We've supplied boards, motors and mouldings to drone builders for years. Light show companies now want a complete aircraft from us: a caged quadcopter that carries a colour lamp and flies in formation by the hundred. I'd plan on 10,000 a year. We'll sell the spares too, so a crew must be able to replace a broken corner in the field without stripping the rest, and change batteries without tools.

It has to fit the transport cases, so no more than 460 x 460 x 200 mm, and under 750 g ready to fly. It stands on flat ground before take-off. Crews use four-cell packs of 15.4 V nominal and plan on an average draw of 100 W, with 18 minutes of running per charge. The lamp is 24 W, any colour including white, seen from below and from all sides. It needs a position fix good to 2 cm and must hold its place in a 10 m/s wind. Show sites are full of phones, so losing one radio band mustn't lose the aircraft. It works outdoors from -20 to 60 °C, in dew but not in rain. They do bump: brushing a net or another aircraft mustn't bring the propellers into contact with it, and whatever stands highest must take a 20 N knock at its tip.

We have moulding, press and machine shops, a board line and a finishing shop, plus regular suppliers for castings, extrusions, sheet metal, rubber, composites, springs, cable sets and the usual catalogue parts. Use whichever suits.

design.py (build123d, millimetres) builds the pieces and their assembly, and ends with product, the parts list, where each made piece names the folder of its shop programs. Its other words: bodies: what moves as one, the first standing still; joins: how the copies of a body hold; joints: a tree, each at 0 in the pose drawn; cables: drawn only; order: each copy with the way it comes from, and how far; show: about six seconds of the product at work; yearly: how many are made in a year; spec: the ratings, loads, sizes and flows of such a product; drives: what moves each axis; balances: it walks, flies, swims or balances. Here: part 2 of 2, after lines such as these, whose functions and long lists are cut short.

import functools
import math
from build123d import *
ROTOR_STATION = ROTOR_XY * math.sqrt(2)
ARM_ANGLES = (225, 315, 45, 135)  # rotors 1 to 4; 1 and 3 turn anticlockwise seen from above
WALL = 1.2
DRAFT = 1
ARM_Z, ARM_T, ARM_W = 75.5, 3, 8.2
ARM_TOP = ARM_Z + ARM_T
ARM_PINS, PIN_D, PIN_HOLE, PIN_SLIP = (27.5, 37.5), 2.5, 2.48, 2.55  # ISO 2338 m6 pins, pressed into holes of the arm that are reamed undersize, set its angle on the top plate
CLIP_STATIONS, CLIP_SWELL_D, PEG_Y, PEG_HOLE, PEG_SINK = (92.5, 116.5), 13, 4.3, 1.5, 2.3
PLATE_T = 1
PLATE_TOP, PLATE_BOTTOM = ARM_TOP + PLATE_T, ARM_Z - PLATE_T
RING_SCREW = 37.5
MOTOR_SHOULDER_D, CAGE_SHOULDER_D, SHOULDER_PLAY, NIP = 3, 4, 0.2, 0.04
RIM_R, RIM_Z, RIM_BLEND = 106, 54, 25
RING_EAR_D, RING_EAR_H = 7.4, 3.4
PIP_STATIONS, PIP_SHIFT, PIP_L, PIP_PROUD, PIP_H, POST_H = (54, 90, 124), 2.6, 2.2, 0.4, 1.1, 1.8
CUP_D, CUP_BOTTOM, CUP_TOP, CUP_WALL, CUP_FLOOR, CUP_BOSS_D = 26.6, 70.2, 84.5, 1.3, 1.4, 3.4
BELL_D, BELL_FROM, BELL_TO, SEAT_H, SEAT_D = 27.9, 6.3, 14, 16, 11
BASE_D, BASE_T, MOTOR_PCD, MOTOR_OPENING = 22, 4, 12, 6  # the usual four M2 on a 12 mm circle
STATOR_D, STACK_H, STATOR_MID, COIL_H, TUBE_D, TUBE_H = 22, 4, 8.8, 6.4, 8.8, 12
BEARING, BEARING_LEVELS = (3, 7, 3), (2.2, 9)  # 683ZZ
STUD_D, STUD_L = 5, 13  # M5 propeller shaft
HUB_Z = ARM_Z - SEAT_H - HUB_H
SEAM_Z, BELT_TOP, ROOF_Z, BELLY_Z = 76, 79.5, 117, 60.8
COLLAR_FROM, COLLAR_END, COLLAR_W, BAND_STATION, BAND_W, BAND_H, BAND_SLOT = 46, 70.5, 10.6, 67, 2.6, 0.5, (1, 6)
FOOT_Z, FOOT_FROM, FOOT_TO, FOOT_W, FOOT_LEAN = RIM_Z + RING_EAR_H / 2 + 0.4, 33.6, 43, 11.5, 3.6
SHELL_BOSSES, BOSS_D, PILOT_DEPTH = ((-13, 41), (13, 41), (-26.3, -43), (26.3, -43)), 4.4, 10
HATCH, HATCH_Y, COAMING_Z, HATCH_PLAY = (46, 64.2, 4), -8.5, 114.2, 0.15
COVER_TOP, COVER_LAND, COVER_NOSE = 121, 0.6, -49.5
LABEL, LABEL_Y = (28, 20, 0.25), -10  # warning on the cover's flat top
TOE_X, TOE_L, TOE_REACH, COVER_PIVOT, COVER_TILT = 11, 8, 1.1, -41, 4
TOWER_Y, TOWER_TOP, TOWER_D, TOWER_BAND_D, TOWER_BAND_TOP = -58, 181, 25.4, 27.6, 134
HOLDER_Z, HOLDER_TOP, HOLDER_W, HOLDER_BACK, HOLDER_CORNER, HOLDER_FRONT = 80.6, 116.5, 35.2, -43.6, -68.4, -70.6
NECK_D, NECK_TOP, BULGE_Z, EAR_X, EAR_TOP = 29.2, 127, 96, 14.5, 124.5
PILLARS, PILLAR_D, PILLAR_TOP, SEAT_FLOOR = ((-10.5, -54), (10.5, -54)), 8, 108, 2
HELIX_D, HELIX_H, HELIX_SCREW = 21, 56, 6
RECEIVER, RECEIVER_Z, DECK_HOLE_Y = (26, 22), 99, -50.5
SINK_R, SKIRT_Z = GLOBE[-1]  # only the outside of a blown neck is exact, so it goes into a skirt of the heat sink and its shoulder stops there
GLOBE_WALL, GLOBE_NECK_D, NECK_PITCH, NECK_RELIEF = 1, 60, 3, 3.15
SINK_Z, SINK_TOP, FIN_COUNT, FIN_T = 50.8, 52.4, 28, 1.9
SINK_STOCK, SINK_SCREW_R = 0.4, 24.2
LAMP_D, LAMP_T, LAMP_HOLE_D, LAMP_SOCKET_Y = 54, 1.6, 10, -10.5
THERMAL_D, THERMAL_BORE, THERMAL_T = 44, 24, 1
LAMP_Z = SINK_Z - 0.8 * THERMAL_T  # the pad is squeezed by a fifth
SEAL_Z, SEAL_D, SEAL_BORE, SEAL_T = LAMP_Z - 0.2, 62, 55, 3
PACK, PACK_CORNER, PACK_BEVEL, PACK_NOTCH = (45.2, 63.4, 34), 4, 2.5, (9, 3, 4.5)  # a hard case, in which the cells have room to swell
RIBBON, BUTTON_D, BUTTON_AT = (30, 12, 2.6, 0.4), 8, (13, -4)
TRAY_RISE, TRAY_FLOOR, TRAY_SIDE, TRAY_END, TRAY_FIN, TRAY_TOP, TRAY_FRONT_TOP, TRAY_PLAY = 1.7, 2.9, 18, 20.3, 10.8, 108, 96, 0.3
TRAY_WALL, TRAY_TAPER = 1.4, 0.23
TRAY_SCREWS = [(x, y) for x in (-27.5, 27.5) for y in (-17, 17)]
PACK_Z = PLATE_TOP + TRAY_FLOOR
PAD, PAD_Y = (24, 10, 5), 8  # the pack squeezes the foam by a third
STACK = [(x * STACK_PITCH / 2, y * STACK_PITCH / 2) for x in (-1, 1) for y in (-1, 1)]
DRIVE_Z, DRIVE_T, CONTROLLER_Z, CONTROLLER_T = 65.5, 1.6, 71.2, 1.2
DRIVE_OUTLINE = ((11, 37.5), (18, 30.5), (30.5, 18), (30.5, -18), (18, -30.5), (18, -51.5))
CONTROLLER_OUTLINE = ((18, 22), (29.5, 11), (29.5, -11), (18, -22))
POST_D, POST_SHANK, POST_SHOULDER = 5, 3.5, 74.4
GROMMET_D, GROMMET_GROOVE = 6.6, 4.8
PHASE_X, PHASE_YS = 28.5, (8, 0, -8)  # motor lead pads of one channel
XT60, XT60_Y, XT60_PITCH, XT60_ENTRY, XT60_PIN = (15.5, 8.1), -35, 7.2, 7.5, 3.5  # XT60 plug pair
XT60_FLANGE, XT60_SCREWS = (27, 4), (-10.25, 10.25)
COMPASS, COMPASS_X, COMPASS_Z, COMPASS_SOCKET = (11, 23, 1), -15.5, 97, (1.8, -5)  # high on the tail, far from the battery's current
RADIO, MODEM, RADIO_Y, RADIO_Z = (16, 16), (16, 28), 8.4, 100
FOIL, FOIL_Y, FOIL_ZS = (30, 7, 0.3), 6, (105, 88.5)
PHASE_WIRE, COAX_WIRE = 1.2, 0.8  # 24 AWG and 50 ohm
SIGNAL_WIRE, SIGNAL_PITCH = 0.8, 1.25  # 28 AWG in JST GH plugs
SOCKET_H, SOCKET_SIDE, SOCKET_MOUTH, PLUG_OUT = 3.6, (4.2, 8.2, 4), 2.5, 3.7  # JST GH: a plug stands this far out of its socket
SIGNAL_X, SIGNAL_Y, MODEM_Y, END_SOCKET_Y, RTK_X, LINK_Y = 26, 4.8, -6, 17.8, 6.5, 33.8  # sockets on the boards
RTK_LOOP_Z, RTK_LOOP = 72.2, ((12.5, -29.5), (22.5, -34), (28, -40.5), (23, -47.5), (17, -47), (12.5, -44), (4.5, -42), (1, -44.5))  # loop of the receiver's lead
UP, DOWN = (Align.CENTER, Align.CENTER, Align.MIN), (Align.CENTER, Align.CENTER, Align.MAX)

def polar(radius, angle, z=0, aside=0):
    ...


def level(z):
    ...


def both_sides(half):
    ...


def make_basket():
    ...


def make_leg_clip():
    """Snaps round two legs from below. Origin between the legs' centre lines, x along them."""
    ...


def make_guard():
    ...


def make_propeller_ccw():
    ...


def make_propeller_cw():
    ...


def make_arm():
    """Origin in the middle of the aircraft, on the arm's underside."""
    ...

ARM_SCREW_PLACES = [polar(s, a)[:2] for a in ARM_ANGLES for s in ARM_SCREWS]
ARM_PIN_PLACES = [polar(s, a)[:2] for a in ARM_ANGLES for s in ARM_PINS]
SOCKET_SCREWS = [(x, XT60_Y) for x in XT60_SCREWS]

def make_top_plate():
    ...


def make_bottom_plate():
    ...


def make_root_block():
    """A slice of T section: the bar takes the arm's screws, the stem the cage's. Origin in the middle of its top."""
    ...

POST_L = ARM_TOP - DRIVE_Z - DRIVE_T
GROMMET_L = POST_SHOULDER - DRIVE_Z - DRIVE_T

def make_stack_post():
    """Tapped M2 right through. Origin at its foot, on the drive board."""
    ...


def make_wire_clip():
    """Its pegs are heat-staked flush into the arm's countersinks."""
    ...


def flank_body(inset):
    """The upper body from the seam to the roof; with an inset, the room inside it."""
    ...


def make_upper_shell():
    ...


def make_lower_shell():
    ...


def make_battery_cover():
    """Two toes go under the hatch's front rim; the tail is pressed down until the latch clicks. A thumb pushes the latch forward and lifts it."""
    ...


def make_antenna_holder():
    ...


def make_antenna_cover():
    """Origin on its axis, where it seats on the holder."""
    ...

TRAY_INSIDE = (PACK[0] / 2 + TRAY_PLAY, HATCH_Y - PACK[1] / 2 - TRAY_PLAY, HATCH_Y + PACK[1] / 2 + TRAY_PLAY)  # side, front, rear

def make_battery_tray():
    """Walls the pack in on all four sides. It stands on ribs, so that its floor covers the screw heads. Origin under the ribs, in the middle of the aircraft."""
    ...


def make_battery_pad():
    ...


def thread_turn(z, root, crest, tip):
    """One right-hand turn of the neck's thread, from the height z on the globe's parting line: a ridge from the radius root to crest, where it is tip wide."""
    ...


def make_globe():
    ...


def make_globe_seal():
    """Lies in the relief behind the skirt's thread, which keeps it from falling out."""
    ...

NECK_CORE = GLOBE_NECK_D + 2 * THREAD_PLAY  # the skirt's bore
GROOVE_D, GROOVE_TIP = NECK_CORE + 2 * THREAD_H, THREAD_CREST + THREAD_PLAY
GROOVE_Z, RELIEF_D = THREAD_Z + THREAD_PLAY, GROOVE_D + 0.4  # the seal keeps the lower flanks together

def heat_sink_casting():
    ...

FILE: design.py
def make_heat_sink():
    with BuildPart() as sink:
        add(heat_sink_casting())
        with BuildSketch(Plane.XZ):  # the skirt is faced, and turned for the globe's thread and the seal
            Polygon((SEAL_BORE / 2 - 0.5, SEAL_Z), (SEAL_BORE / 2 - 0.5, SKIRT_Z - 1), (SINK_R + 1, SKIRT_Z - 1), (SINK_R + 1, SKIRT_Z), (NECK_CORE / 2, SKIRT_Z),
                    (NECK_CORE / 2, SEAL_Z - NECK_RELIEF), (RELIEF_D / 2, SEAL_Z - NECK_RELIEF), (RELIEF_D / 2, SEAL_Z), align=None)
        revolve(mode=Mode.SUBTRACT)
        for k in (-1, 0, 1):
            groove = thread_turn(GROOVE_Z + k * NECK_PITCH, NECK_CORE / 2 - 0.1, GROOVE_D / 2, GROOVE_TIP)
            add(groove.split(level(SEAL_Z - 1), Keep.BOTTOM), mode=Mode.SUBTRACT)
        with Locations((0, 0, LAMP_Z)), PolarLocations(SINK_SCREW_R, 4):
            Cylinder(1, BELLY_Z - LAMP_Z, align=UP, mode=Mode.SUBTRACT)
    return sink.part


# ======== Boards, bare. Origin in the middle of the underside.
PHASE_PADS = [[polar(PHASE_X, angle - 45, 0, y)[:2] for y in PHASE_YS] for angle in ARM_ANGLES]
PHASE_HOLE, XT60_HOLE, BOARD_CORNER = 1.2, 4.5, 1.5
XT60_PINS = [(s * XT60_PITCH / 2, XT60_Y) for s in (-1, 1)]
LAMP_SCREWS = [polar(SINK_SCREW_R, angle)[:2] for angle in (0, 90, 180, 270)]
BOARD_HOLE = 2.2


def board(half, thickness, holes):
    with BuildPart() as pcb:
        with BuildSketch() as plan:
            Polygon(*both_sides(half), align=None)
            fillet(plan.vertices(), BOARD_CORNER)
            for d, places in holes:
                with Locations(*places):
                    Circle(d / 2, mode=Mode.SUBTRACT)
        extrude(amount=thickness)
    return pcb.part


def make_drive_board():
    return board(DRIVE_OUTLINE, DRIVE_T, [(BOARD_HOLE, STACK), (XT60_HOLE, XT60_PINS), (PHASE_HOLE, sum(PHASE_PADS, []))])


def make_flight_controller():
    return board(CONTROLLER_OUTLINE, CONTROLLER_T, [(GROMMET_GROOVE, STACK)])


def make_compass_board():
    return board(((COMPASS[0] / 2, COMPASS[1] / 2), (COMPASS[0] / 2, -COMPASS[1] / 2)), COMPASS[2], [])


def make_lamp_board():
    with BuildPart() as pcb:
        with BuildSketch():
            Circle(LAMP_D / 2)
            Circle(LAMP_HOLE_D / 2, mode=Mode.SUBTRACT)
            with Locations(*LAMP_SCREWS):
                Circle(BOARD_HOLE / 2, mode=Mode.SUBTRACT)
        extrude(amount=LAMP_T)
    return pcb.part


# ======== Bought parts
def make_motor_base():
    with BuildPart() as base:
        with BuildSketch():
            Circle(BASE_D / 2)
            with PolarLocations(BASE_D / 2 - 0.5, 4):
                Circle(3.8, mode=Mode.SUBTRACT)  # open for air and leads
            with PolarLocations(MOTOR_PCD / 2, 4, 45):
                Circle(1, mode=Mode.SUBTRACT)
        extrude(amount=BASE_T)
        Cylinder(TUBE_D / 2, TUBE_H, align=UP)
        Cylinder(BEARING[1] / 2 - 0.6, TUBE_H, align=UP, mode=Mode.SUBTRACT)
        Cylinder(BEARING[1] / 2, BEARING_LEVELS[0] + BEARING[2], align=UP, mode=Mode.SUBTRACT)
        with Locations((0, 0, BEARING_LEVELS[1])):
            Cylinder(BEARING[1] / 2, BEARING[2], align=UP, mode=Mode.SUBTRACT)
    return base.part


def make_motor_stator():
    with BuildPart() as stator:
        with Locations((0, 0, STATOR_MID)):
            Cylinder(STATOR_D / 2, STACK_H)
            Cylinder(STATOR_D / 2 - 1, COIL_H)
            Cylinder(TUBE_D / 2, COIL_H, mode=Mode.SUBTRACT)
            with PolarLocations(STATOR_D / 2, 12, 15):
                Box(9, 0.8, COIL_H, mode=Mode.SUBTRACT)  # twelve wound teeth
    return stator.part


def make_motor_bearing():
    bore, outside, width = BEARING
    with BuildPart() as bearing:
        Cylinder(outside / 2, width, align=UP)
        Cylinder(bore / 2 + 0.02, width, align=UP, mode=Mode.SUBTRACT)
        for z in (0, width - 0.2):  # shields
            with BuildSketch(level(z)):
                Circle(outside / 2 - 0.5)
                Circle(bore / 2 + 0.6, mode=Mode.SUBTRACT)
            extrude(amount=0.2, mode=Mode.SUBTRACT)
    return bearing.part


def make_motor_bell():
    cap, shaft, keeper = BELL_TO - 1.2, BEARING[0] / 2, BEARING_LEVELS[0] - 0.05
    with BuildPart() as bell:
        with BuildSketch(Plane.XZ):
            Polygon((0, 1), (shaft + 0.6, 1), (shaft + 0.6, keeper), (shaft, keeper), (shaft, TUBE_H + 0.05), (shaft + 0.6, TUBE_H + 0.05), (shaft + 0.6, cap),
                    (BELL_D / 2 - 1.2, cap), (BELL_D / 2 - 1.2, BELL_FROM), (BELL_D / 2, BELL_FROM), (BELL_D / 2, BELL_TO - 0.4), (BELL_D / 2 - 0.4, BELL_TO), (SEAT_D / 2, BELL_TO),
                    (SEAT_D / 2, SEAT_H), (STUD_D / 2, SEAT_H), (STUD_D / 2, SEAT_H + STUD_L - 0.5), (STUD_D / 2 - 0.5, SEAT_H + STUD_L), (0, SEAT_H + STUD_L), align=None)
        revolve()
        with Locations((0, 0, STATOR_MID)), PolarLocations(STATOR_D / 2 + 0.25, 14):
            Box(1.6, 4.2, STACK_H + 0.6, align=(Align.MIN, Align.CENTER, Align.CENTER))  # fourteen magnets
        with BuildSketch(level(cap)):
            with PolarLocations(8.7, 6):
                RectangleRounded(4.4, 5.4, 1, mode=Mode.ADD)  # air windows
        extrude(amount=BELL_TO - cap, mode=Mode.SUBTRACT)
    return bell.part


def screw(d, length, head_d, head_h, key=0):
    """A pan head screw with a cross recess, or a button head with a hexagon socket for key."""
    with BuildPart() as part:
        Cylinder(head_d / 2, head_h, align=UP)
        fillet(part.edges().sort_by(Axis.Z)[-1], head_h * (0.8 if key else 0.5))
        Cylinder(d / 2, length, align=DOWN)
        chamfer(part.edges().sort_by(Axis.Z)[0], d / 8)
        with BuildSketch(level(head_h)):
            if key:
                RegularPolygon(key / 2, 6, major_radius=False)
            else:
                Rectangle(d, d / 4)
                Rectangle(d / 4, d)
        extrude(amount=-0.6 * head_h, mode=Mode.SUBTRACT)
    return part.part


def make_small_screw():
    return screw(2, 6, 4, 1.6)


def shoulder_screw(d, length, shoulder_d, grip, head_d, head_h, key):
    """A low cylinder head with a hexagon socket; the shoulder is as long as grip, less the nip."""
    with BuildPart() as part:
        Cylinder(head_d / 2, head_h, align=UP)
        chamfer(part.edges().sort_by(Axis.Z)[-1], 0.3)
        Cylinder(shoulder_d / 2, grip - NIP, align=DOWN)
        Cylinder(d / 2, length, align=DOWN)
        chamfer(part.edges().sort_by(Axis.Z)[0], d / 8)
        with BuildSketch(level(head_h)):
            RegularPolygon(key / 2, 6, major_radius=False)
        extrude(amount=-0.8 * head_h, mode=Mode.SUBTRACT)
    return part.part


MOTOR_SCREW_L, CAGE_SCREW_L, CAGE_GRIP = 8, 10, RING_EAR_H + WALL


def make_motor_screw():
    return shoulder_screw(2, MOTOR_SCREW_L, MOTOR_SHOULDER_D, CUP_FLOOR, 5, 1.6, 1.5)


def make_cage_screw():
    return shoulder_screw(2.5, CAGE_SCREW_L, CAGE_SHOULDER_D, CAGE_GRIP, 6.5, 1.6, 1.5)


def make_socket_screw():
    return screw(2.5, 6, 4.7, 1.4, key=1.5)


def make_arm_pin():
    with BuildPart() as pin:
        Cylinder(PIN_D / 2, ARM_T + PLATE_T, align=UP)
        chamfer(pin.edges().filter_by(GeomType.CIRCLE), PIN_D / 10)
    return pin.part


def make_frame_screw():
    return screw(2.5, 10, 4.7, 1.4, key=1.5)


def make_tapping_screw():
    return screw(2.2, 8, 4.2, 1.8)


def make_propeller_nut():
    with BuildPart() as nut:
        with BuildSketch():
            RegularPolygon(4, 6, major_radius=False)
        extrude(amount=4.7)
        with Locations((0, 0, 4.7)):
            Cone(3.75, 3.2, 1.5, align=UP)
        Cylinder(STUD_D / 2, 6.2, align=UP, mode=Mode.SUBTRACT)
    return nut.part


def make_thermal_pad():
    with BuildPart() as pad:
        with BuildSketch():
            Circle(THERMAL_D / 2)
            Circle(THERMAL_BORE / 2, mode=Mode.SUBTRACT)
        extrude(amount=THERMAL_T)
    return pad.part


def make_warning_label():
    with BuildPart() as label:
        with BuildSketch():
            RectangleRounded(*LABEL[:2], 2)
        extrude(amount=LABEL[2])
    return label.part


def make_grommet():
    with BuildPart() as grommet:
        Cylinder(GROMMET_D / 2, GROMMET_L, align=UP)
        chamfer(grommet.edges().filter_by(GeomType.CIRCLE), 0.6)
        with BuildSketch(level(CONTROLLER_Z - DRIVE_Z - DRIVE_T)):
            Circle(GROMMET_D)
            Circle(GROMMET_GROOVE / 2, mode=Mode.SUBTRACT)
        extrude(amount=CONTROLLER_T, mode=Mode.SUBTRACT)
        Cylinder(POST_SHANK / 2, GROMMET_L, align=UP, mode=Mode.SUBTRACT)
    return grommet.part


def make_battery():
    with BuildPart() as pack:
        with BuildSketch():
            RectangleRounded(*PACK[:2], PACK_CORNER)
        extrude(amount=PACK[2])
        chamfer(pack.edges().group_by(Axis.Z)[-1], PACK_BEVEL)
        chamfer(pack.edges().group_by(Axis.Z)[0], 1.5)
        with Locations(*((s * TOE_X, (PACK_NOTCH[1] - PACK[1]) / 2, PACK[2]) for s in (1, -1))):
            Box(*PACK_NOTCH, align=DOWN, mode=Mode.SUBTRACT)  # for the cover's toes
        with BuildSketch(level(PACK[2])):  # the gap round its power button
            with Locations(BUTTON_AT):
                Circle(BUTTON_D / 2 + 0.5)
                Circle(BUTTON_D / 2, mode=Mode.SUBTRACT)
        extrude(amount=-0.6, mode=Mode.SUBTRACT)
    return pack.part


def make_battery_ribbon():
    """A loop for one finger, lying flat. Origin at its fixed end, over the plug."""
    length, width, height, thick = RIBBON
    with BuildPart() as ribbon:
        with BuildSketch(Plane.YZ):
            with Locations((length / 2 - height / 2, height / 2)):
                SlotOverall(length, height)
                SlotOverall(length - 2 * thick, height - 2 * thick, mode=Mode.SUBTRACT)
        extrude(amount=width / 2, both=True)
    return ribbon.part


def xt60_section(inset, z):
    """Two corners are cut off, so that the plug goes in one way only."""
    with BuildSketch(level(z)) as section:
        Rectangle(XT60[0] - 2 * inset, XT60[1] - 2 * inset)
        chamfer(section.vertices().group_by(Axis.X)[0], 2.6 - 0.6 * inset)
    return section.sketch


def make_battery_socket():
    """Origin on the drive board. Its flange lies under the top plate, which takes the plug's push and pull."""
    height, flange = PACK_Z - 0.2 - DRIVE_Z - DRIVE_T, ARM_TOP - DRIVE_Z - DRIVE_T
    with BuildPart() as socket:
        extrude(xt60_section(0, 0), height)
        with BuildSketch(level(flange)):
            SlotOverall(XT60_FLANGE[0], XT60[1])
            with Locations(*((x, 0) for x in XT60_SCREWS)):
                Circle(2.5 / 2, mode=Mode.SUBTRACT)
        extrude(amount=-XT60_FLANGE[1])
        extrude(xt60_section(1, height), -XT60_ENTRY, mode=Mode.SUBTRACT)
        with GridLocations(XT60_PITCH, 1, 2, 1):
            Cylinder(XT60_PIN / 2, height - 1.5, align=UP)
            Cylinder(XT60_HOLE / 2 - 0.15, DRIVE_T + 1, align=DOWN)
    return socket.part


def make_battery_plug():
    """Stands out of the pack's underside."""
    with BuildPart() as plug:
        extrude(xt60_section(1.1, 0), -XT60_ENTRY)
        chamfer(plug.edges().group_by(Axis.Z)[0], 0.6)
        with GridLocations(XT60_PITCH, 1, 2, 1):
            Cylinder(XT60_PIN / 2 - 0.02, XT60_ENTRY, align=DOWN, mode=Mode.SUBTRACT)  # its contacts grip the sprung pins
    return plug.part


MODULE_T, CAN_T = 1, 1.8


def module(wide, high):
    """A shielded module standing on the plane x = 0."""
    on_board = (Align.MIN, Align.CENTER, Align.CENTER)
    with BuildPart() as unit:
        Box(MODULE_T, wide, high, align=on_board)
        with Locations((MODULE_T, 0, 2)):
            Box(CAN_T, wide - 2, high - 6, align=on_board)
        with Locations((MODULE_T, 0, (SOCKET_SIDE[2] - high) / 2)):
            Box(*SOCKET_SIDE, align=on_board)
        with Locations(Plane.YZ * Location((wide / 2 - 2, 2 - high / 2))):
            Cylinder(1, MODULE_T + 1.4, align=UP)
    return unit.part


def make_long_range_radio():
    return module(*MODEM)


def make_data_radio():
    return module(*RADIO)


def make_wifi_module():
    return module(*RADIO)


def make_receiver():
    return module(*RECEIVER)


def make_foil_antenna():
    with BuildPart() as foil:
        Box(*FOIL, align=UP)
    return foil.part


def make_helix():
    """Four radiators on a film tube, over the amplifier's can."""
    with BuildPart() as helix:
        Cylinder(HELIX_D / 2, HELIX_H, align=UP)
        with Locations((0, 0, 7)):
            Cylinder(HELIX_D / 2 - 0.6, HELIX_H, align=UP, mode=Mode.SUBTRACT)
        with GridLocations(1, 2 * HELIX_SCREW, 1, 2):
            Cylinder(1, 6, align=UP, mode=Mode.SUBTRACT)
    return helix.part


def on_wall(side, z):
    """Where a foil antenna lies inside the upper shell's flank."""
    point, normal = max(flank_body(WALL).find_intersection_points(Axis((0, FOIL_Y, z), (side, 0, 0))), key=lambda hit: side * hit[0].X)
    return Location(Plane(origin=point, x_dir=normal.cross(Vector(0, 0, 1)), z_dir=-normal))


FLOOR_IN = BELLY_Z + WALL
TRAY_LEAN = math.degrees(TRAY_TAPER / (TRAY_TOP - PACK_Z))


def on_tray(inside, z):
    """How far from the middle the outside of one of the tray's walls lies."""
    return inside + TRAY_WALL - math.radians(TRAY_LEAN) * (z - PACK_Z)


TRAY_X, FIN_Y, RADIO_END = on_tray(TRAY_INSIDE[0], RADIO_Z), on_tray(TRAY_INSIDE[2], COMPASS_Z), RADIO_Y + RADIO[1] / 2
# Each radio's socket looks toward the nearer end of the tray
RADIOS = [Rotation(0, 0, turn) * Location((TRAY_X, y, RADIO_Z), (0, -TRAY_LEAN, 0)) * Rotation(math.copysign(90, y), 0, 0) for turn, y in ((180, RADIO_END - MODEM[1] / 2), (0, -RADIO_Y), (0, RADIO_Y))]
COMPASS_PLACE = Location((COMPASS_X, FIN_Y, COMPASS_Z), (TRAY_LEAN, 0, 0)) * Location(Plane((0, 0, 0), x_dir=(-1, 0, 0), z_dir=(0, 1, 0)))
RECEIVER_PLACE = Rotation(0, 0, -90) * Location((-HOLDER_BACK + 1.35 + 0.32 * (RECEIVER_Z - HOLDER_Z) / (HOLDER_TOP - WALL - HOLDER_Z), 0, RECEIVER_Z), (0, DRAFT / 2, 0))
FLIP = Rotation(180, 0, 0)

if __name__ == "__main__":
    arms = [Rotation(0, 0, angle) for angle in ARM_ANGLES]
    rotors = [place * Location((ROTOR_STATION, 0, 0)) for place in arms]
    motors = [place * Location((0, 0, ARM_Z)) * FLIP for place in rotors]
    hubs = [place * Location((0, 0, HUB_Z), (0, 0, 90)) for place in rotors]
    arm, guard, basket, clip, block, post = make_arm(), make_guard(), make_basket(), make_wire_clip(), make_root_block(), make_stack_post()
    base, stator, bearing, bell, ccw, cw, nut = make_motor_base(), make_motor_stator(), make_motor_bearing(), make_motor_bell(), make_propeller_ccw(), make_propeller_cw(), make_propeller_nut()
    small, motor_screw, cage_screw, frame_screw, socket_screw, tapping = make_small_screw(), make_motor_screw(), make_cage_screw(), make_frame_screw(), make_socket_screw(), make_tapping_screw()
    grommet, foil, pin, leg_clip = make_grommet(), make_foil_antenna(), make_arm_pin(), make_leg_clip()
    assembly = Compound(children=[
        Location((0, 0, ARM_TOP)) * make_top_plate(),  # Top plate-1
        Location((0, 0, PLATE_BOTTOM)) * make_bottom_plate(),  # Bottom plate-1
        *[place * Location((0, 0, ARM_Z)) * arm for place in arms],  # Arm
        *[Location((x, y, ARM_Z)) * pin for x, y in ARM_PIN_PLACES],  # Arm pin
        *[place * Location((RING_SCREW, 0, PLATE_BOTTOM)) * block for place in arms],  # Root block
        *[Location((x, y, PLATE_TOP)) * frame_screw for x, y in ARM_SCREW_PLACES],  # Arm screw with thread lock
        *[place * Location((s, 0, ARM_Z)) * clip for place in arms for s in CLIP_STATIONS],  # Wire clip
        *[place * guard for place in rotors],  # Guard
        *[place * basket for place in rotors],  # Basket
        *[place * Rotation(0, 0, 45) * Location((s, 0, RIM_Z)) * leg_clip for place in arms for s in PIP_STATIONS],  # Leg clip
        *[place * Location((RING_SCREW, 0, FOOT_Z - RING_EAR_H + NIP)) * FLIP * cage_screw for place in arms],  # Cage screw with nylon patch
        *[place * base for place in motors],  # Motor base
        *[place * stator for place in motors],  # Motor stator
        *[place * Location((0, 0, z)) * bearing for place in motors for z in BEARING_LEVELS],  # Motor bearing
        *[place * bell for place in motors],  # Motor bell
        *[place * Location(polar(MOTOR_PCD / 2, a, ARM_TOP + CUP_FLOOR - NIP)) * motor_screw for place in rotors for a in ARM_ANGLES],  # Motor screw with thread lock
        *[place * ccw for place in hubs[0::2]],  # Propeller CCW
        *[place * cw for place in hubs[1::2]],  # Propeller CW
        *[place * FLIP * nut for place in hubs],  # Propeller nut
        *[Location((x, y, DRIVE_Z + DRIVE_T)) * post for x, y in STACK],  # Stack post
        *[Location((x, y, DRIVE_Z + DRIVE_T)) * grommet for x, y in STACK],  # Grommet
        *[Location((x, y, PLATE_TOP)) * small for x, y in STACK],  # Post screw with thread lock
        *[Location((x, y, DRIVE_Z)) * FLIP * small for x, y in STACK],  # Board screw with thread lock
        Location((0, 0, CONTROLLER_Z)) * make_flight_controller(),  # Flight controller-1
        Location((0, 0, DRIVE_Z)) * make_drive_board(),  # Drive board-1
        Location((0, XT60_Y, DRIVE_Z + DRIVE_T)) * make_battery_socket(),  # Battery socket-1
        *[Location((x, y, PLATE_TOP)) * socket_screw for x, y in SOCKET_SCREWS],  # Socket screw with thread lock
        Location((0, 0, PLATE_TOP)) * make_battery_tray(),  # Battery tray-1
        *[Location((x, y, ARM_TOP)) * FLIP * tapping for x, y in TRAY_SCREWS],  # Tray screw
        Location((0, HATCH_Y, PACK_Z)) * make_battery(),  # Battery-1
        Location((0, XT60_Y, PACK_Z)) * make_battery_plug(),  # Battery plug-1
        Location((0, XT60_Y + 2, PACK_Z + PACK[2])) * make_battery_ribbon(),  # Battery ribbon-1
        COMPASS_PLACE * make_compass_board(),  # Compass board-1
        RADIOS[0] * make_long_range_radio(),  # Long range radio-1
        RADIOS[1] * make_data_radio(),  # Data radio-1
        RADIOS[2] * make_wifi_module(),  # WiFi module-1
        *[on_wall(side, FOIL_ZS[row]) * foil for side, row in ((-1, 0), (1, 0), (1, 1))],  # Foil antenna
        Location() * make_upper_shell(),  # Upper shell-1
        *[Location((x, y, ARM_TOP)) * FLIP * tapping for x, y in SHELL_BOSSES],  # Shell screw
        Location() * make_lower_shell(),  # Lower shell-1
        Location() * make_battery_cover(),  # Battery cover-1
        Location((0, PAD_Y, COVER_TOP - WALL - PAD[2])) * make_battery_pad(),  # Battery pad-1
        Location((0, LABEL_Y, COVER_TOP)) * make_warning_label(),  # Warning label-1
        Location() * make_antenna_holder(),  # Antenna holder-1
        *[Location((x, y, PILLAR_TOP - 1.5)) * FLIP * tapping for x, y in PILLARS],  # Holder screw
        Location((0, TOWER_Y, NECK_TOP)) * make_antenna_cover(),  # Antenna cover-1
        Location((0, TOWER_Y, HOLDER_TOP)) * make_helix(),  # Helical antenna-1
        *[Location((0, TOWER_Y + y, HOLDER_TOP - WALL)) * FLIP * small for y in (-HELIX_SCREW, HELIX_SCREW)],  # Antenna screw with nylon patch
        RECEIVER_PLACE * make_receiver(),  # RTK receiver-1
        Location() * make_heat_sink(),  # Heat sink-1
        *[Location((x, y, FLOOR_IN)) * small for x, y in LAMP_SCREWS],  # Sink screw with nylon patch
        Location((0, 0, LAMP_Z)) * make_thermal_pad(),  # Thermal pad-1
        Location((0, 0, LAMP_Z - LAMP_T)) * make_lamp_board(),  # Lamp board-1
        *[Location((x, y, LAMP_Z - LAMP_T)) * FLIP * small for x, y in LAMP_SCREWS],  # Lamp screw with thread lock
        Location((0, 0, SEAL_Z - SEAL_T)) * make_globe_seal(),  # Globe seal-1
        Location() * make_globe(),  # Globe-1
    ])


def copies(name, count):
    return [f"{name}-{k}" for k in range(1, count + 1)]


def made(folder, material, finish, **more):
    return {"folder": folder, "material": material, "finish": finish, **more}


def unit(name, material, finish, grams, **more):
    return {"bought": name, "material": material, "finish": finish, "grams": grams, **more}


def tapped(d, pitch, start, end, male=False):
    return {"male": male, "d": d, "pitch": pitch, "from": list(start), "to": list(end)}


def put(names, way=None, travel=15, **more):
    return {"put": [names] if isinstance(names, str) else names, **({"from": list(way), "travel": travel} if way else {}), **more}


def headings(points):
    """A lead runs through each point from the one before toward the one after."""
    runs = [(Vector(b) - Vector(a)).normalized() for a, b in zip(points, points[1:])]
    return [(a + b).normalized() for a, b in zip([runs[0], *runs], [*runs, runs[-1]])]


def cable(d, finish, *points):
    return {"d": d, "finish": finish, "through": [["frame", list(p), list(way)] for p, way in zip(points, headings(points))]}


def lead(ways, side, *points):
    """The cores of a signal lead, at its plugs' pitch. They start side by side along side, and follow the bends without a twist."""
    ahead, sides = headings(points), [Vector(side)]
    for a, b in zip(ahead, ahead[1:]):
        sides.append(sides[-1] - (a + b) * (sides[-1].dot(b) / (1 + a.dot(b))))
    return [cable(SIGNAL_WIRE, "grey plastic", *(tuple(Vector(p) + s * (k - (ways - 1) / 2) * SIGNAL_PITCH) for p, s in zip(points, sides))) for k in range(ways)]


def radio_lead(x, y, start):
    """From the controller's socket at start, up through the top plate's notch, and in a loop to a radio's socket; x and y are the signs of its corner."""
    mouth = TRAY_X + MODULE_T + SOCKET_SIDE[0] / 2
    way = ((SIGNAL_X, start, SOCKET_TOP_Z), (SIGNAL_X, start, SOCKET_TOP_Z + PLUG_OUT + 1), (27.5, start + 3, 86.8), (28.8, 15, 88.9), (28.6, 21.5, 89.2), (28.2, 25.3, 91.8), (27.7, 25.8, 96.4),
           (mouth, RADIO_END + PLUG_OUT + 1, RADIO_Z), (mouth, RADIO_END, RADIO_Z))
    return lead(4, (0, 1, 0), *((x * u, y * v, z) for u, v, z in way))


def phase_lead(angle, k):
    """From the stator, under the arm, past the root block's stem and along the drive board's underside to land k. Each is cut to reach its own land."""
    aside, run, pad, lane, under = (1 - k) * (PHASE_WIRE + 0.1), ARM_Z - PHASE_WIRE / 2 - 0.1, PHASE_YS[k], PHASE_X + k * (PHASE_WIRE + 0.1), DRIVE_Z - PHASE_WIRE / 2
    along = [polar(s, angle, z, aside + t) for s, t, z in ((ROTOR_STATION - 8, 0, ARM_Z - STATOR_MID + COIL_H / 2), (ROTOR_STATION - 10.5, 0, run - 1.5), (ROTOR_STATION - 16, 0, run),
                                                           (CLIP_STATIONS[1], 0, run), (COLLAR_END, 0, run), (55, 0, run), (50, 0, run - 0.3), (47.4, -0.3, 72.6), (45.4, -1.1, 69.3))]
    beside = [polar(x, angle - 45, z, y) for x, y, z in ((32.3 + 0.8 * k, 26.2, 66.3 + 0.8 * k), (lane + 2.7 - 0.45 * k, 21.5, under - 0.1 + 0.8 * k), (lane, 15, under - 1))]
    return cable(PHASE_WIRE, "black rubber", *along, *beside, *([polar(lane, angle - 45, under - 1, pad + 7)] if k else []),
                 polar(PHASE_X, angle - 45, under, pad + 1.5), polar(PHASE_X, angle - 45, under, pad - 1))


ABOVE, BELOW = (0, 0, 1), (0, 0, -1)
MOTOR = "brushless outrunner motor 2204, 1200 KV, shaft 5, four M2 on a 12 mm circle"
BATTERY = "lithium polymer smart battery 4S 15.4 V 2.25 Ah 34.65 Wh 45 A in a hard case, with protection board, balancer, thermistor, power button, XT60 plug and pull ribbon"
FRAME = "aluminium 7075-T6"
WHITE, BLACK = "#f2f2f2 plastic", "#1e1e1e plastic"  # the white PC-ABS is a UV-stabilised grade
CONTROLLER_TOP, LAMP_FACE = CONTROLLER_Z + CONTROLLER_T, LAMP_Z - LAMP_T
SOCKET_TOP_Z, END_MOUTH, END_Z = CONTROLLER_TOP + SOCKET_H, END_SOCKET_Y + SOCKET_MOUTH, CONTROLLER_TOP + SOCKET_SIDE[0] / 2
COMPASS_MOUTH = tuple((COMPASS_PLACE * Location((COMPASS_SOCKET[0] + SOCKET_MOUTH, COMPASS_SOCKET[1], COMPASS[2] + SOCKET_SIDE[0] / 2))).position)
RECEIVER_MOUTH = tuple((RECEIVER_PLACE * Location((MODULE_T + SOCKET_SIDE[0] / 2, 0, -RECEIVER[1] / 2))).position)

product = {
    "name": "Caged light show quadcopter drone",
    "yearly": 10000,
    "pieces": {
        "Top plate": made("top_plate", FRAME, "black anodised"),
        "Bottom plate": made("bottom_plate", FRAME, "black anodised"),
        "Arm": made("arm", FRAME, "black anodised"),
        "Root block": made("root_block", "aluminium 6063-T6", "anodised aluminium"),
        "Stack post": made("stack_post", "aluminium 6061-T6", "anodised aluminium"),
        "Wire clip": made("wire_clip", "PA6", BLACK, set=True),
        "Guard": made("guard", "PA6-GF30", BLACK),
        "Basket": made("basket", "PA6-GF30", BLACK),
        "Leg clip": made("leg_clip", "PA6", BLACK),
        "Propeller CCW": made("propeller_ccw", "PC", "#606264 plastic"),  # both hands are smoke-tinted and half clear
        "Propeller CW": made("propeller_cw", "PC", "#606264 plastic"),
        "Upper shell": made("upper_shell", "PC-ABS", WHITE),
        "Lower shell": made("lower_shell", "PC-ABS", WHITE),
        "Battery cover": made("battery_cover", "PC-ABS", WHITE),
        "Battery tray": made("battery_tray", "PC-ABS V0", BLACK),
        "Battery pad": made("battery_pad", "foam", "dark grey foam"),  # soft polyurethane
        "Antenna holder": made("antenna_holder", "PC-ABS", BLACK),
        "Antenna cover": made("antenna_cover", "PC", BLACK),
        "Heat sink": made("heat_sink", "aluminium A380", "aluminium"),
        "Globe": made("globe", "PC", "#e4e4e4 plastic"),  # opal
        "Globe seal": made("globe_seal", "foam", "white foam"),  # closed-cell silicone sponge
        "Drive board": made("drive_board", "FR4", "black"),
        "Flight controller": made("flight_controller", "FR4", "green"),
        "Compass board": made("compass_board", "FR4", "green"),
        "Lamp board": made("lamp_board", "FR4", "white"),
        "Thermal pad": unit("ceramic-filled silicone gap pad 5 W/mK, 1 mm, die-cut ring 44 x 24", "silicone", "grey rubber", 3),
        "Motor base": unit(MOTOR, "aluminium 7075", "black anodised", 2.6, threads=[tapped(2, 0.4, polar(MOTOR_PCD / 2, a), polar(MOTOR_PCD / 2, a, BASE_T)) for a in ARM_ANGLES]),
        "Motor stator": unit(MOTOR, "copper on silicon steel", "copper", 9),
        "Motor bearing": unit(MOTOR, "bearing steel", "steel", 0.4),
        "Motor bell": unit(MOTOR, "aluminium and steel", "#dcdce0 paint", 8.6, threads=[tapped(STUD_D, 0.8, (0, 0, SEAT_H), (0, 0, SEAT_H + STUD_L), male=True)]),
        "Battery": unit(BATTERY, "lithium polymer cells in a PC-ABS case", "dark grey plastic", 185),  # 188 g with its plug and ribbon
        "Battery plug": unit(BATTERY, "PA6", "yellow plastic", 2.8),
        "Battery ribbon": unit(BATTERY, "polyester webbing", "black fabric", 0.2),
        "Battery socket": unit("XT60 flanged board socket 60 A, two M2.5 nuts", "PA6", "yellow plastic", 5,
                               threads=[tapped(2.5, 0.45, (x, 0, POST_L), (x, 0, POST_L - XT60_FLANGE[1])) for x in XT60_SCREWS]),
        "Long range radio": unit("data radio module 900 MHz, 5 V 0.5 W, serial", "FR4", "tin", 3),
        "Data radio": unit("data radio module 2.4 GHz, 5 V 0.4 W, serial", "FR4", "tin", 2),
        "WiFi module": unit("Wi-Fi module 5 GHz, 5 V 0.6 W, serial", "FR4", "tin", 2),
        "Foil antenna": unit("self-adhesive foil antenna with U.FL lead", "polyimide", "black plastic", 0.3),  # each is tuned to its own radio's band
        "RTK receiver": unit("multi-band RTK GNSS receiver module, 184 channels, 5 V 0.5 W, serial", "FR4", "tin", 6),
        "Helical antenna": unit("active multi-band helical GNSS antenna element with U.FL lead", "polyimide", "copper", 9,
                                threads=[tapped(2, 0.4, (0, y, 0), (0, y, 6)) for y in (-HELIX_SCREW, HELIX_SCREW)]),
        "Grommet": unit("silicone damping grommet for flight controllers", "silicone", "#5ab4e6 rubber", 0.2),
        "Warning label": unit("printed self-adhesive polycarbonate label 28 x 20: keep hands off until the drives are disarmed", "PC", "yellow plastic", 0.2),
        "Propeller nut": {"bought": "ISO7040 M5"},
        "Arm pin": {"bought": f"ISO2338 {PIN_D}x{ARM_T + PLATE_T}"},
        "Motor screw with thread lock": unit("hexagon socket shoulder screw M2x8, shoulder 3 x 1.4", "steel", "blackened steel", 0.45,
                                             threads=[tapped(2, 0.4, (0, 0, -CUP_FLOOR - 1), (0, 0, -MOTOR_SCREW_L), male=True)]),

        "Cage screw with nylon patch": unit("hexagon socket shoulder screw M2.5x10, shoulder 4 x 4.6", "steel", "blackened steel", 1,
                                            threads=[tapped(2.5, 0.45, (0, 0, NIP - CAGE_GRIP), (0, 0, -CAGE_SCREW_L), male=True)]),
        "Arm screw with thread lock": {"bought": "ISO7380 M2.5x10"},
        "Socket screw with thread lock": {"bought": "ISO7380 M2.5x6"},
        **{f"{name} screw with thread lock": {"bought": "ISO7045 M2x6"} for name in ("Post", "Board", "Lamp")},
        **{f"{name} screw with nylon patch": {"bought": "ISO7045 M2x6"} for name in ("Antenna", "Sink")},
        **{f"{name} screw": {"bought": "TAPPING 2.2x8"} for name in ("Tray", "Shell", "Holder")},
    },
    "bodies": {"frame": ["Top plate-1"],
               **{f"rotor {k}": [f"Motor bell-{k}", f"Propeller {'CCW' if k % 2 else 'CW'}-{(k + 1) // 2}", f"Propeller nut-{k}"] for k in (1, 2, 3, 4)}},
    "joins": [*([f"Wire clip-{k}", f"Arm-{(k + 1) // 2}", "stake"] for k in range(1, 9)),
              *([f"Arm pin-{k}", f"Arm-{(k + 1) // 2}", "press"] for k in range(1, 9)),
              *([f"Guard-{k}", f"Basket-{k}", "snap"] for k in (1, 2, 3, 4)),
              *([f"Leg clip-{k + 1}", f"Basket-{(k // 3 + step) % 4 + 1}", "snap"] for k in range(12) for step in (0, 1)),
              *([name, "Battery tray-1", "glue"] for name in ("Long range radio-1", "Data radio-1", "WiFi module-1", "Compass board-1")),
              *([name, "Upper shell-1", "glue"] for name in copies("Foil antenna", 3)),
              ["RTK receiver-1", "Antenna holder-1", "glue"], ["Antenna cover-1", "Antenna holder-1", "glue"],
              ["Battery cover-1", "Upper shell-1", "snap"], ["Battery pad-1", "Battery cover-1", "glue"], ["Warning label-1", "Battery cover-1", "glue"],
              ["Battery socket-1", "Drive board-1", "solder"], ["Battery plug-1", "Battery socket-1", "press"]],
    "joints": [{"name": f"rotor {k}", "type": "hinge", "on": "frame", "moves": f"rotor {k}", "at": list(polar(ROTOR_STATION, angle, ARM_Z - STATOR_MID)), "axis": [0, 0, 1]}
               for k, angle in enumerate(ARM_ANGLES, 1)],
    # Direct drives: 8 mN m an ampere, 5 A lasting, 10 A at peak, 12,000 rpm. A rotor lifts 1.6 N at 7,000 rpm and 4.4 N at 11,500
    "drives": [{"joint": f"rotor {k}", "by": [f"Motor stator-{k}", f"Motor bell-{k}"], "rated": 0.04, "peak": 0.08, "speed": 72000} for k in (1, 2, 3, 4)],
    "balances": True,
    # Rails
    #   15.4 V (17.4 V full), 7.5 A in hover, 42 A at peak: pack with its power button, XT60 plug, 50 A fuse, shunts, planes of the drive board; an 18 V clamp holds it under 30 V
    #   15.4 V, 1.6 A: drive board, 3 A fuse, lamp lead, four constant-current drivers on the lamp board, whose thermistor dims them at 80 C
    #   10 V, 10 mA: regulator on the drive board, gate drivers
    #   5 V, 0.7 A: converter on the drive board, stack lead, flight controller, radios and receiver
    #   3.3 V: a regulator each on drive board, lamp board and flight controller, which feeds the compass board
    # Loads
    #   rotors 1 to 4: a sensorless three-phase bridge each on the drive board, three 24 AWG leads under the arm; no brake or encoder
    #   two inertial sensors, barometer: on the flight controller
    #   two compasses: on the compass board, by a six-way lead with a bus for each
    #   radios, Wi-Fi, RTK receiver: a four-way serial lead each from the flight controller, and a coaxial lead to the antenna
    #   stop: by radio; each bridge switches off when its throttle signal ends
    # Motor leads are soldered to lands on the drive board's open underside. Signal leads end in JST GH plugs and coaxial leads in U.FL plugs, which aren't drawn
    "cables": [
        *(phase_lead(angle, k) for angle in ARM_ANGLES for k in range(3)),
        # The controller goes in with its six leads plugged in; their other ends are plugged in the open, and each has a loop to hold it by
        *lead(10, (1, 0, 0), (0, END_MOUTH, END_Z), (0, END_MOUTH + PLUG_OUT - 0.6, END_Z + 0.1), (0, 26.3, 77.6), (0, 26.6, 85), (0, 27.6, 88), (0, 30.2, 89.2), (0, 32.8, 88), (0, LINK_Y, 85), (0, LINK_Y, 76),
              (0, LINK_Y, DRIVE_Z + DRIVE_T + SOCKET_H)),  # stack
        *radio_lead(-1, -1, -MODEM_Y), *radio_lead(1, -1, SIGNAL_Y), *radio_lead(1, 1, SIGNAL_Y),
        *lead(6, (0, 1, 0), (-SIGNAL_X, SIGNAL_Y, SOCKET_TOP_Z), (-SIGNAL_X, SIGNAL_Y, SOCKET_TOP_Z + PLUG_OUT + 1), (-28, 7.5, 87.5), (-30.5, 14, 91), (-32, 22.5, 92), (-29.5, 27.4, 92),
              tuple(Vector(COMPASS_MOUTH) - (PLUG_OUT + 1, 0, 0)), COMPASS_MOUTH),  # compasses
        # The receiver's lead is plugged in while the tower is held above its pillars; its loop is then drawn down and lies under the deck, clear of the holder's screws
        *lead(4, (1, 0, 0), (RTK_X, -END_MOUTH, END_Z), (RTK_X, -END_MOUTH - PLUG_OUT + 0.6, END_Z - 0.1), (8, -26.5, 73.2), *((x, y, RTK_LOOP_Z) for x, y in RTK_LOOP),
              (0, -50, 72.5), (0, -52, 75), (0, DECK_HOLE_Y, 80), tuple(Vector(RECEIVER_MOUTH) - (0, 0, PLUG_OUT)), RECEIVER_MOUTH),
        # The lamp's lead hangs from the drive board, passes the chimney as the belly goes on, and is plugged in before the globe is screwed on
        *lead(5, (1, 0, 0), (0, 0, DRIVE_Z - SOCKET_H), (0, 0, SINK_Z), (0, 0, 39), (0, LAMP_SOCKET_Y / 2, 34), (0, LAMP_SOCKET_Y, 39), (0, LAMP_SOCKET_Y, LAMP_FACE - SOCKET_H)),
        # The antennas' leads have a loop, to be plugged in while their cover is held off
        *(cable(COAX_WIRE, "black plastic", *way) for way in (
            ((11, -47.6, 90), (7, -51.2, 90), (2, -55, 92), (0, -62, 94), (0, -65, 102), (0, -59.5, 109), (0, TOWER_Y, HOLDER_TOP)),
            ((-TRAY_X - 2.4, -14.4, 106), (-28.8, -10.5, 105), (-31, -4, 98), (-32, 8, 97), (-31, 25, 97), (-29.5, 30, 101), (-30.3, 26, 105), (-31.6, FOIL_Y + FOIL[0] / 2, FOIL_ZS[0])),
            ((TRAY_X + 2.4, -14.4, 94), (30, -10, 94.5), (31.5, 2, 96), (33, 6, 92.5), (33, 1, 87), (32, -9, 83), (30.5, -15.5, 82.6), (31.2, -19.3, 85.5), (33.4, -17, 88.4), (35.8, FOIL_Y - FOIL[0] / 2, FOIL_ZS[1])),
            ((TRAY_X + 2.4, 14.4, 106), (28.8, 10.5, 105), (30.8, 7, 99.5), (31.8, 13, 96), (31.8, 25, 97), (30, 30.2, 101), (30.3, 26, 105), (31.6, FOIL_Y + FOIL[0] / 2, FOIL_ZS[0])))),
    ],
    "order": [
        put("Top plate-1"), put(copies("Stack post", 4), BELOW), put(copies("Post screw with thread lock", 4), ABOVE),
        put("Battery socket-1", BELOW), put(copies("Socket screw with thread lock", 2), ABOVE),
        put("Battery tray-1", ABOVE), put(copies("Tray screw", 4), BELOW),
        *(step for k in (1, 2, 3, 4) for step in ({"group": f"arm {k}", "steps": [put(f"Arm-{k}"), put([f"Arm pin-{2 * k - 1}", f"Arm pin-{2 * k}"], ABOVE)]}, put(f"@arm {k}", BELOW))),
        put("Bottom plate-1", BELOW), put(copies("Root block", 4), BELOW), put(copies("Arm screw with thread lock", 8), ABOVE),
        put("Long range radio-1", (-1, 0, 0)), put(["Data radio-1", "WiFi module-1"], (1, 0, 0)), put("Compass board-1", (0, 1, 0)),
        {"group": "controller", "steps": [put("Flight controller-1"), put(copies("Grommet", 4), BELOW)]}, put("@controller", BELOW, 25),
        put("Drive board-1", BELOW, 30), put(copies("Board screw with thread lock", 4), BELOW),  # the socket is soldered from below once the board is screwed on
        {"group": "tower", "steps": [put("Antenna holder-1"), put("Helical antenna-1", ABOVE), put(copies("Antenna screw with nylon patch", 2), BELOW, 45),
                                     put("RTK receiver-1", path=[[0, -1, 0], [0, 0, -35]]), put("Antenna cover-1", ABOVE, 60)]},
        {"group": "hood", "steps": [put("Upper shell-1"), *(put(name, BELOW, 35) for name in copies("Foil antenna", 3))]},
        put("@hood", ABOVE, 40), put(copies("Shell screw", 4), BELOW), put("@tower", ABOVE, 45), put(copies("Holder screw", 2), BELOW, 50),
        put(copies("Guard", 4), ABOVE, 35),
        *(put([f"Motor base-{k}", f"Motor stator-{k}", f"Motor bearing-{2 * k - 1}", f"Motor bearing-{2 * k}", f"Motor bell-{k}"], BELOW, 30) for k in (1, 2, 3, 4)),
        put(copies("Motor screw with thread lock", 16), ABOVE), put(copies("Wire clip", 8), BELOW),
        {"group": "belly", "steps": [put("Lower shell-1"), put("Heat sink-1", BELOW), put(copies("Sink screw with nylon patch", 4), ABOVE, 25),
                                     put("Thermal pad-1", BELOW), put("Lamp board-1", BELOW), put(copies("Lamp screw with thread lock", 4), BELOW), put("Globe seal-1", BELOW)]},
        put("@belly", BELOW, 30),  # the aircraft lies on its back in a cradle under its four cups; a basket is changed by its own screw, while the other three hold the belly
        put([*copies("Propeller CCW", 2), *copies("Propeller CW", 2)], BELOW, 20), put(copies("Propeller nut", 4), BELOW),
        *(step for k in (1, 2, 3, 4) for step in (put(f"Basket-{k}", BELOW, 60), put(f"Cage screw with nylon patch-{k}", BELOW))), put(copies("Leg clip", 12), BELOW),
        put("Globe-1", path=[[0, 0, -2 * NECK_PITCH], [0, 0, -45]], lead=NECK_PITCH, at=[0, 0, SKIRT_Z]),
        put(["Battery-1", "Battery plug-1", "Battery ribbon-1"], ABOVE, 45),
        {"group": "lid", "steps": [put("Battery cover-1"), put("Battery pad-1", BELOW), put("Warning label-1", ABOVE)]},
        put("@lid", path=[[0, TOE_REACH - 0.1, 0], [0, 0, 25]], turn={"at": [0, COVER_PIVOT, ROOF_Z], "axis": [1, 0, 0], "angle": COVER_TILT}),
    ],
    "show": [{"light": True, "seconds": 0.5},
             {"move": {f"rotor {k}": (-1) ** (k + 1) * 720 for k in (1, 2, 3, 4)}, "seconds": 1.5},
             {"move": {f"rotor {k}": (-1) ** (k + 1) * 5040 for k in (1, 2, 3, 4)}, "seconds": 4, "steady": True}],
    "spec": {"size": [416, 416, 181], "grams": 699, "volts": 15.4, "watts": 100, "run_hours": 0.3, "use": "outdoor", "celsius": [-20, 60],
             "loads": [*({"on": f"Motor bell-{k}", "newtons": 4.4, "way": list(ABOVE)} for k in (1, 2, 3, 4)),  # full thrust, and a knock on the tower
                       {"on": "Antenna cover-1", "newtons": 20, "way": [0, -1, 0], "at": [0, TOWER_Y, TOWER_TOP]}]},
}
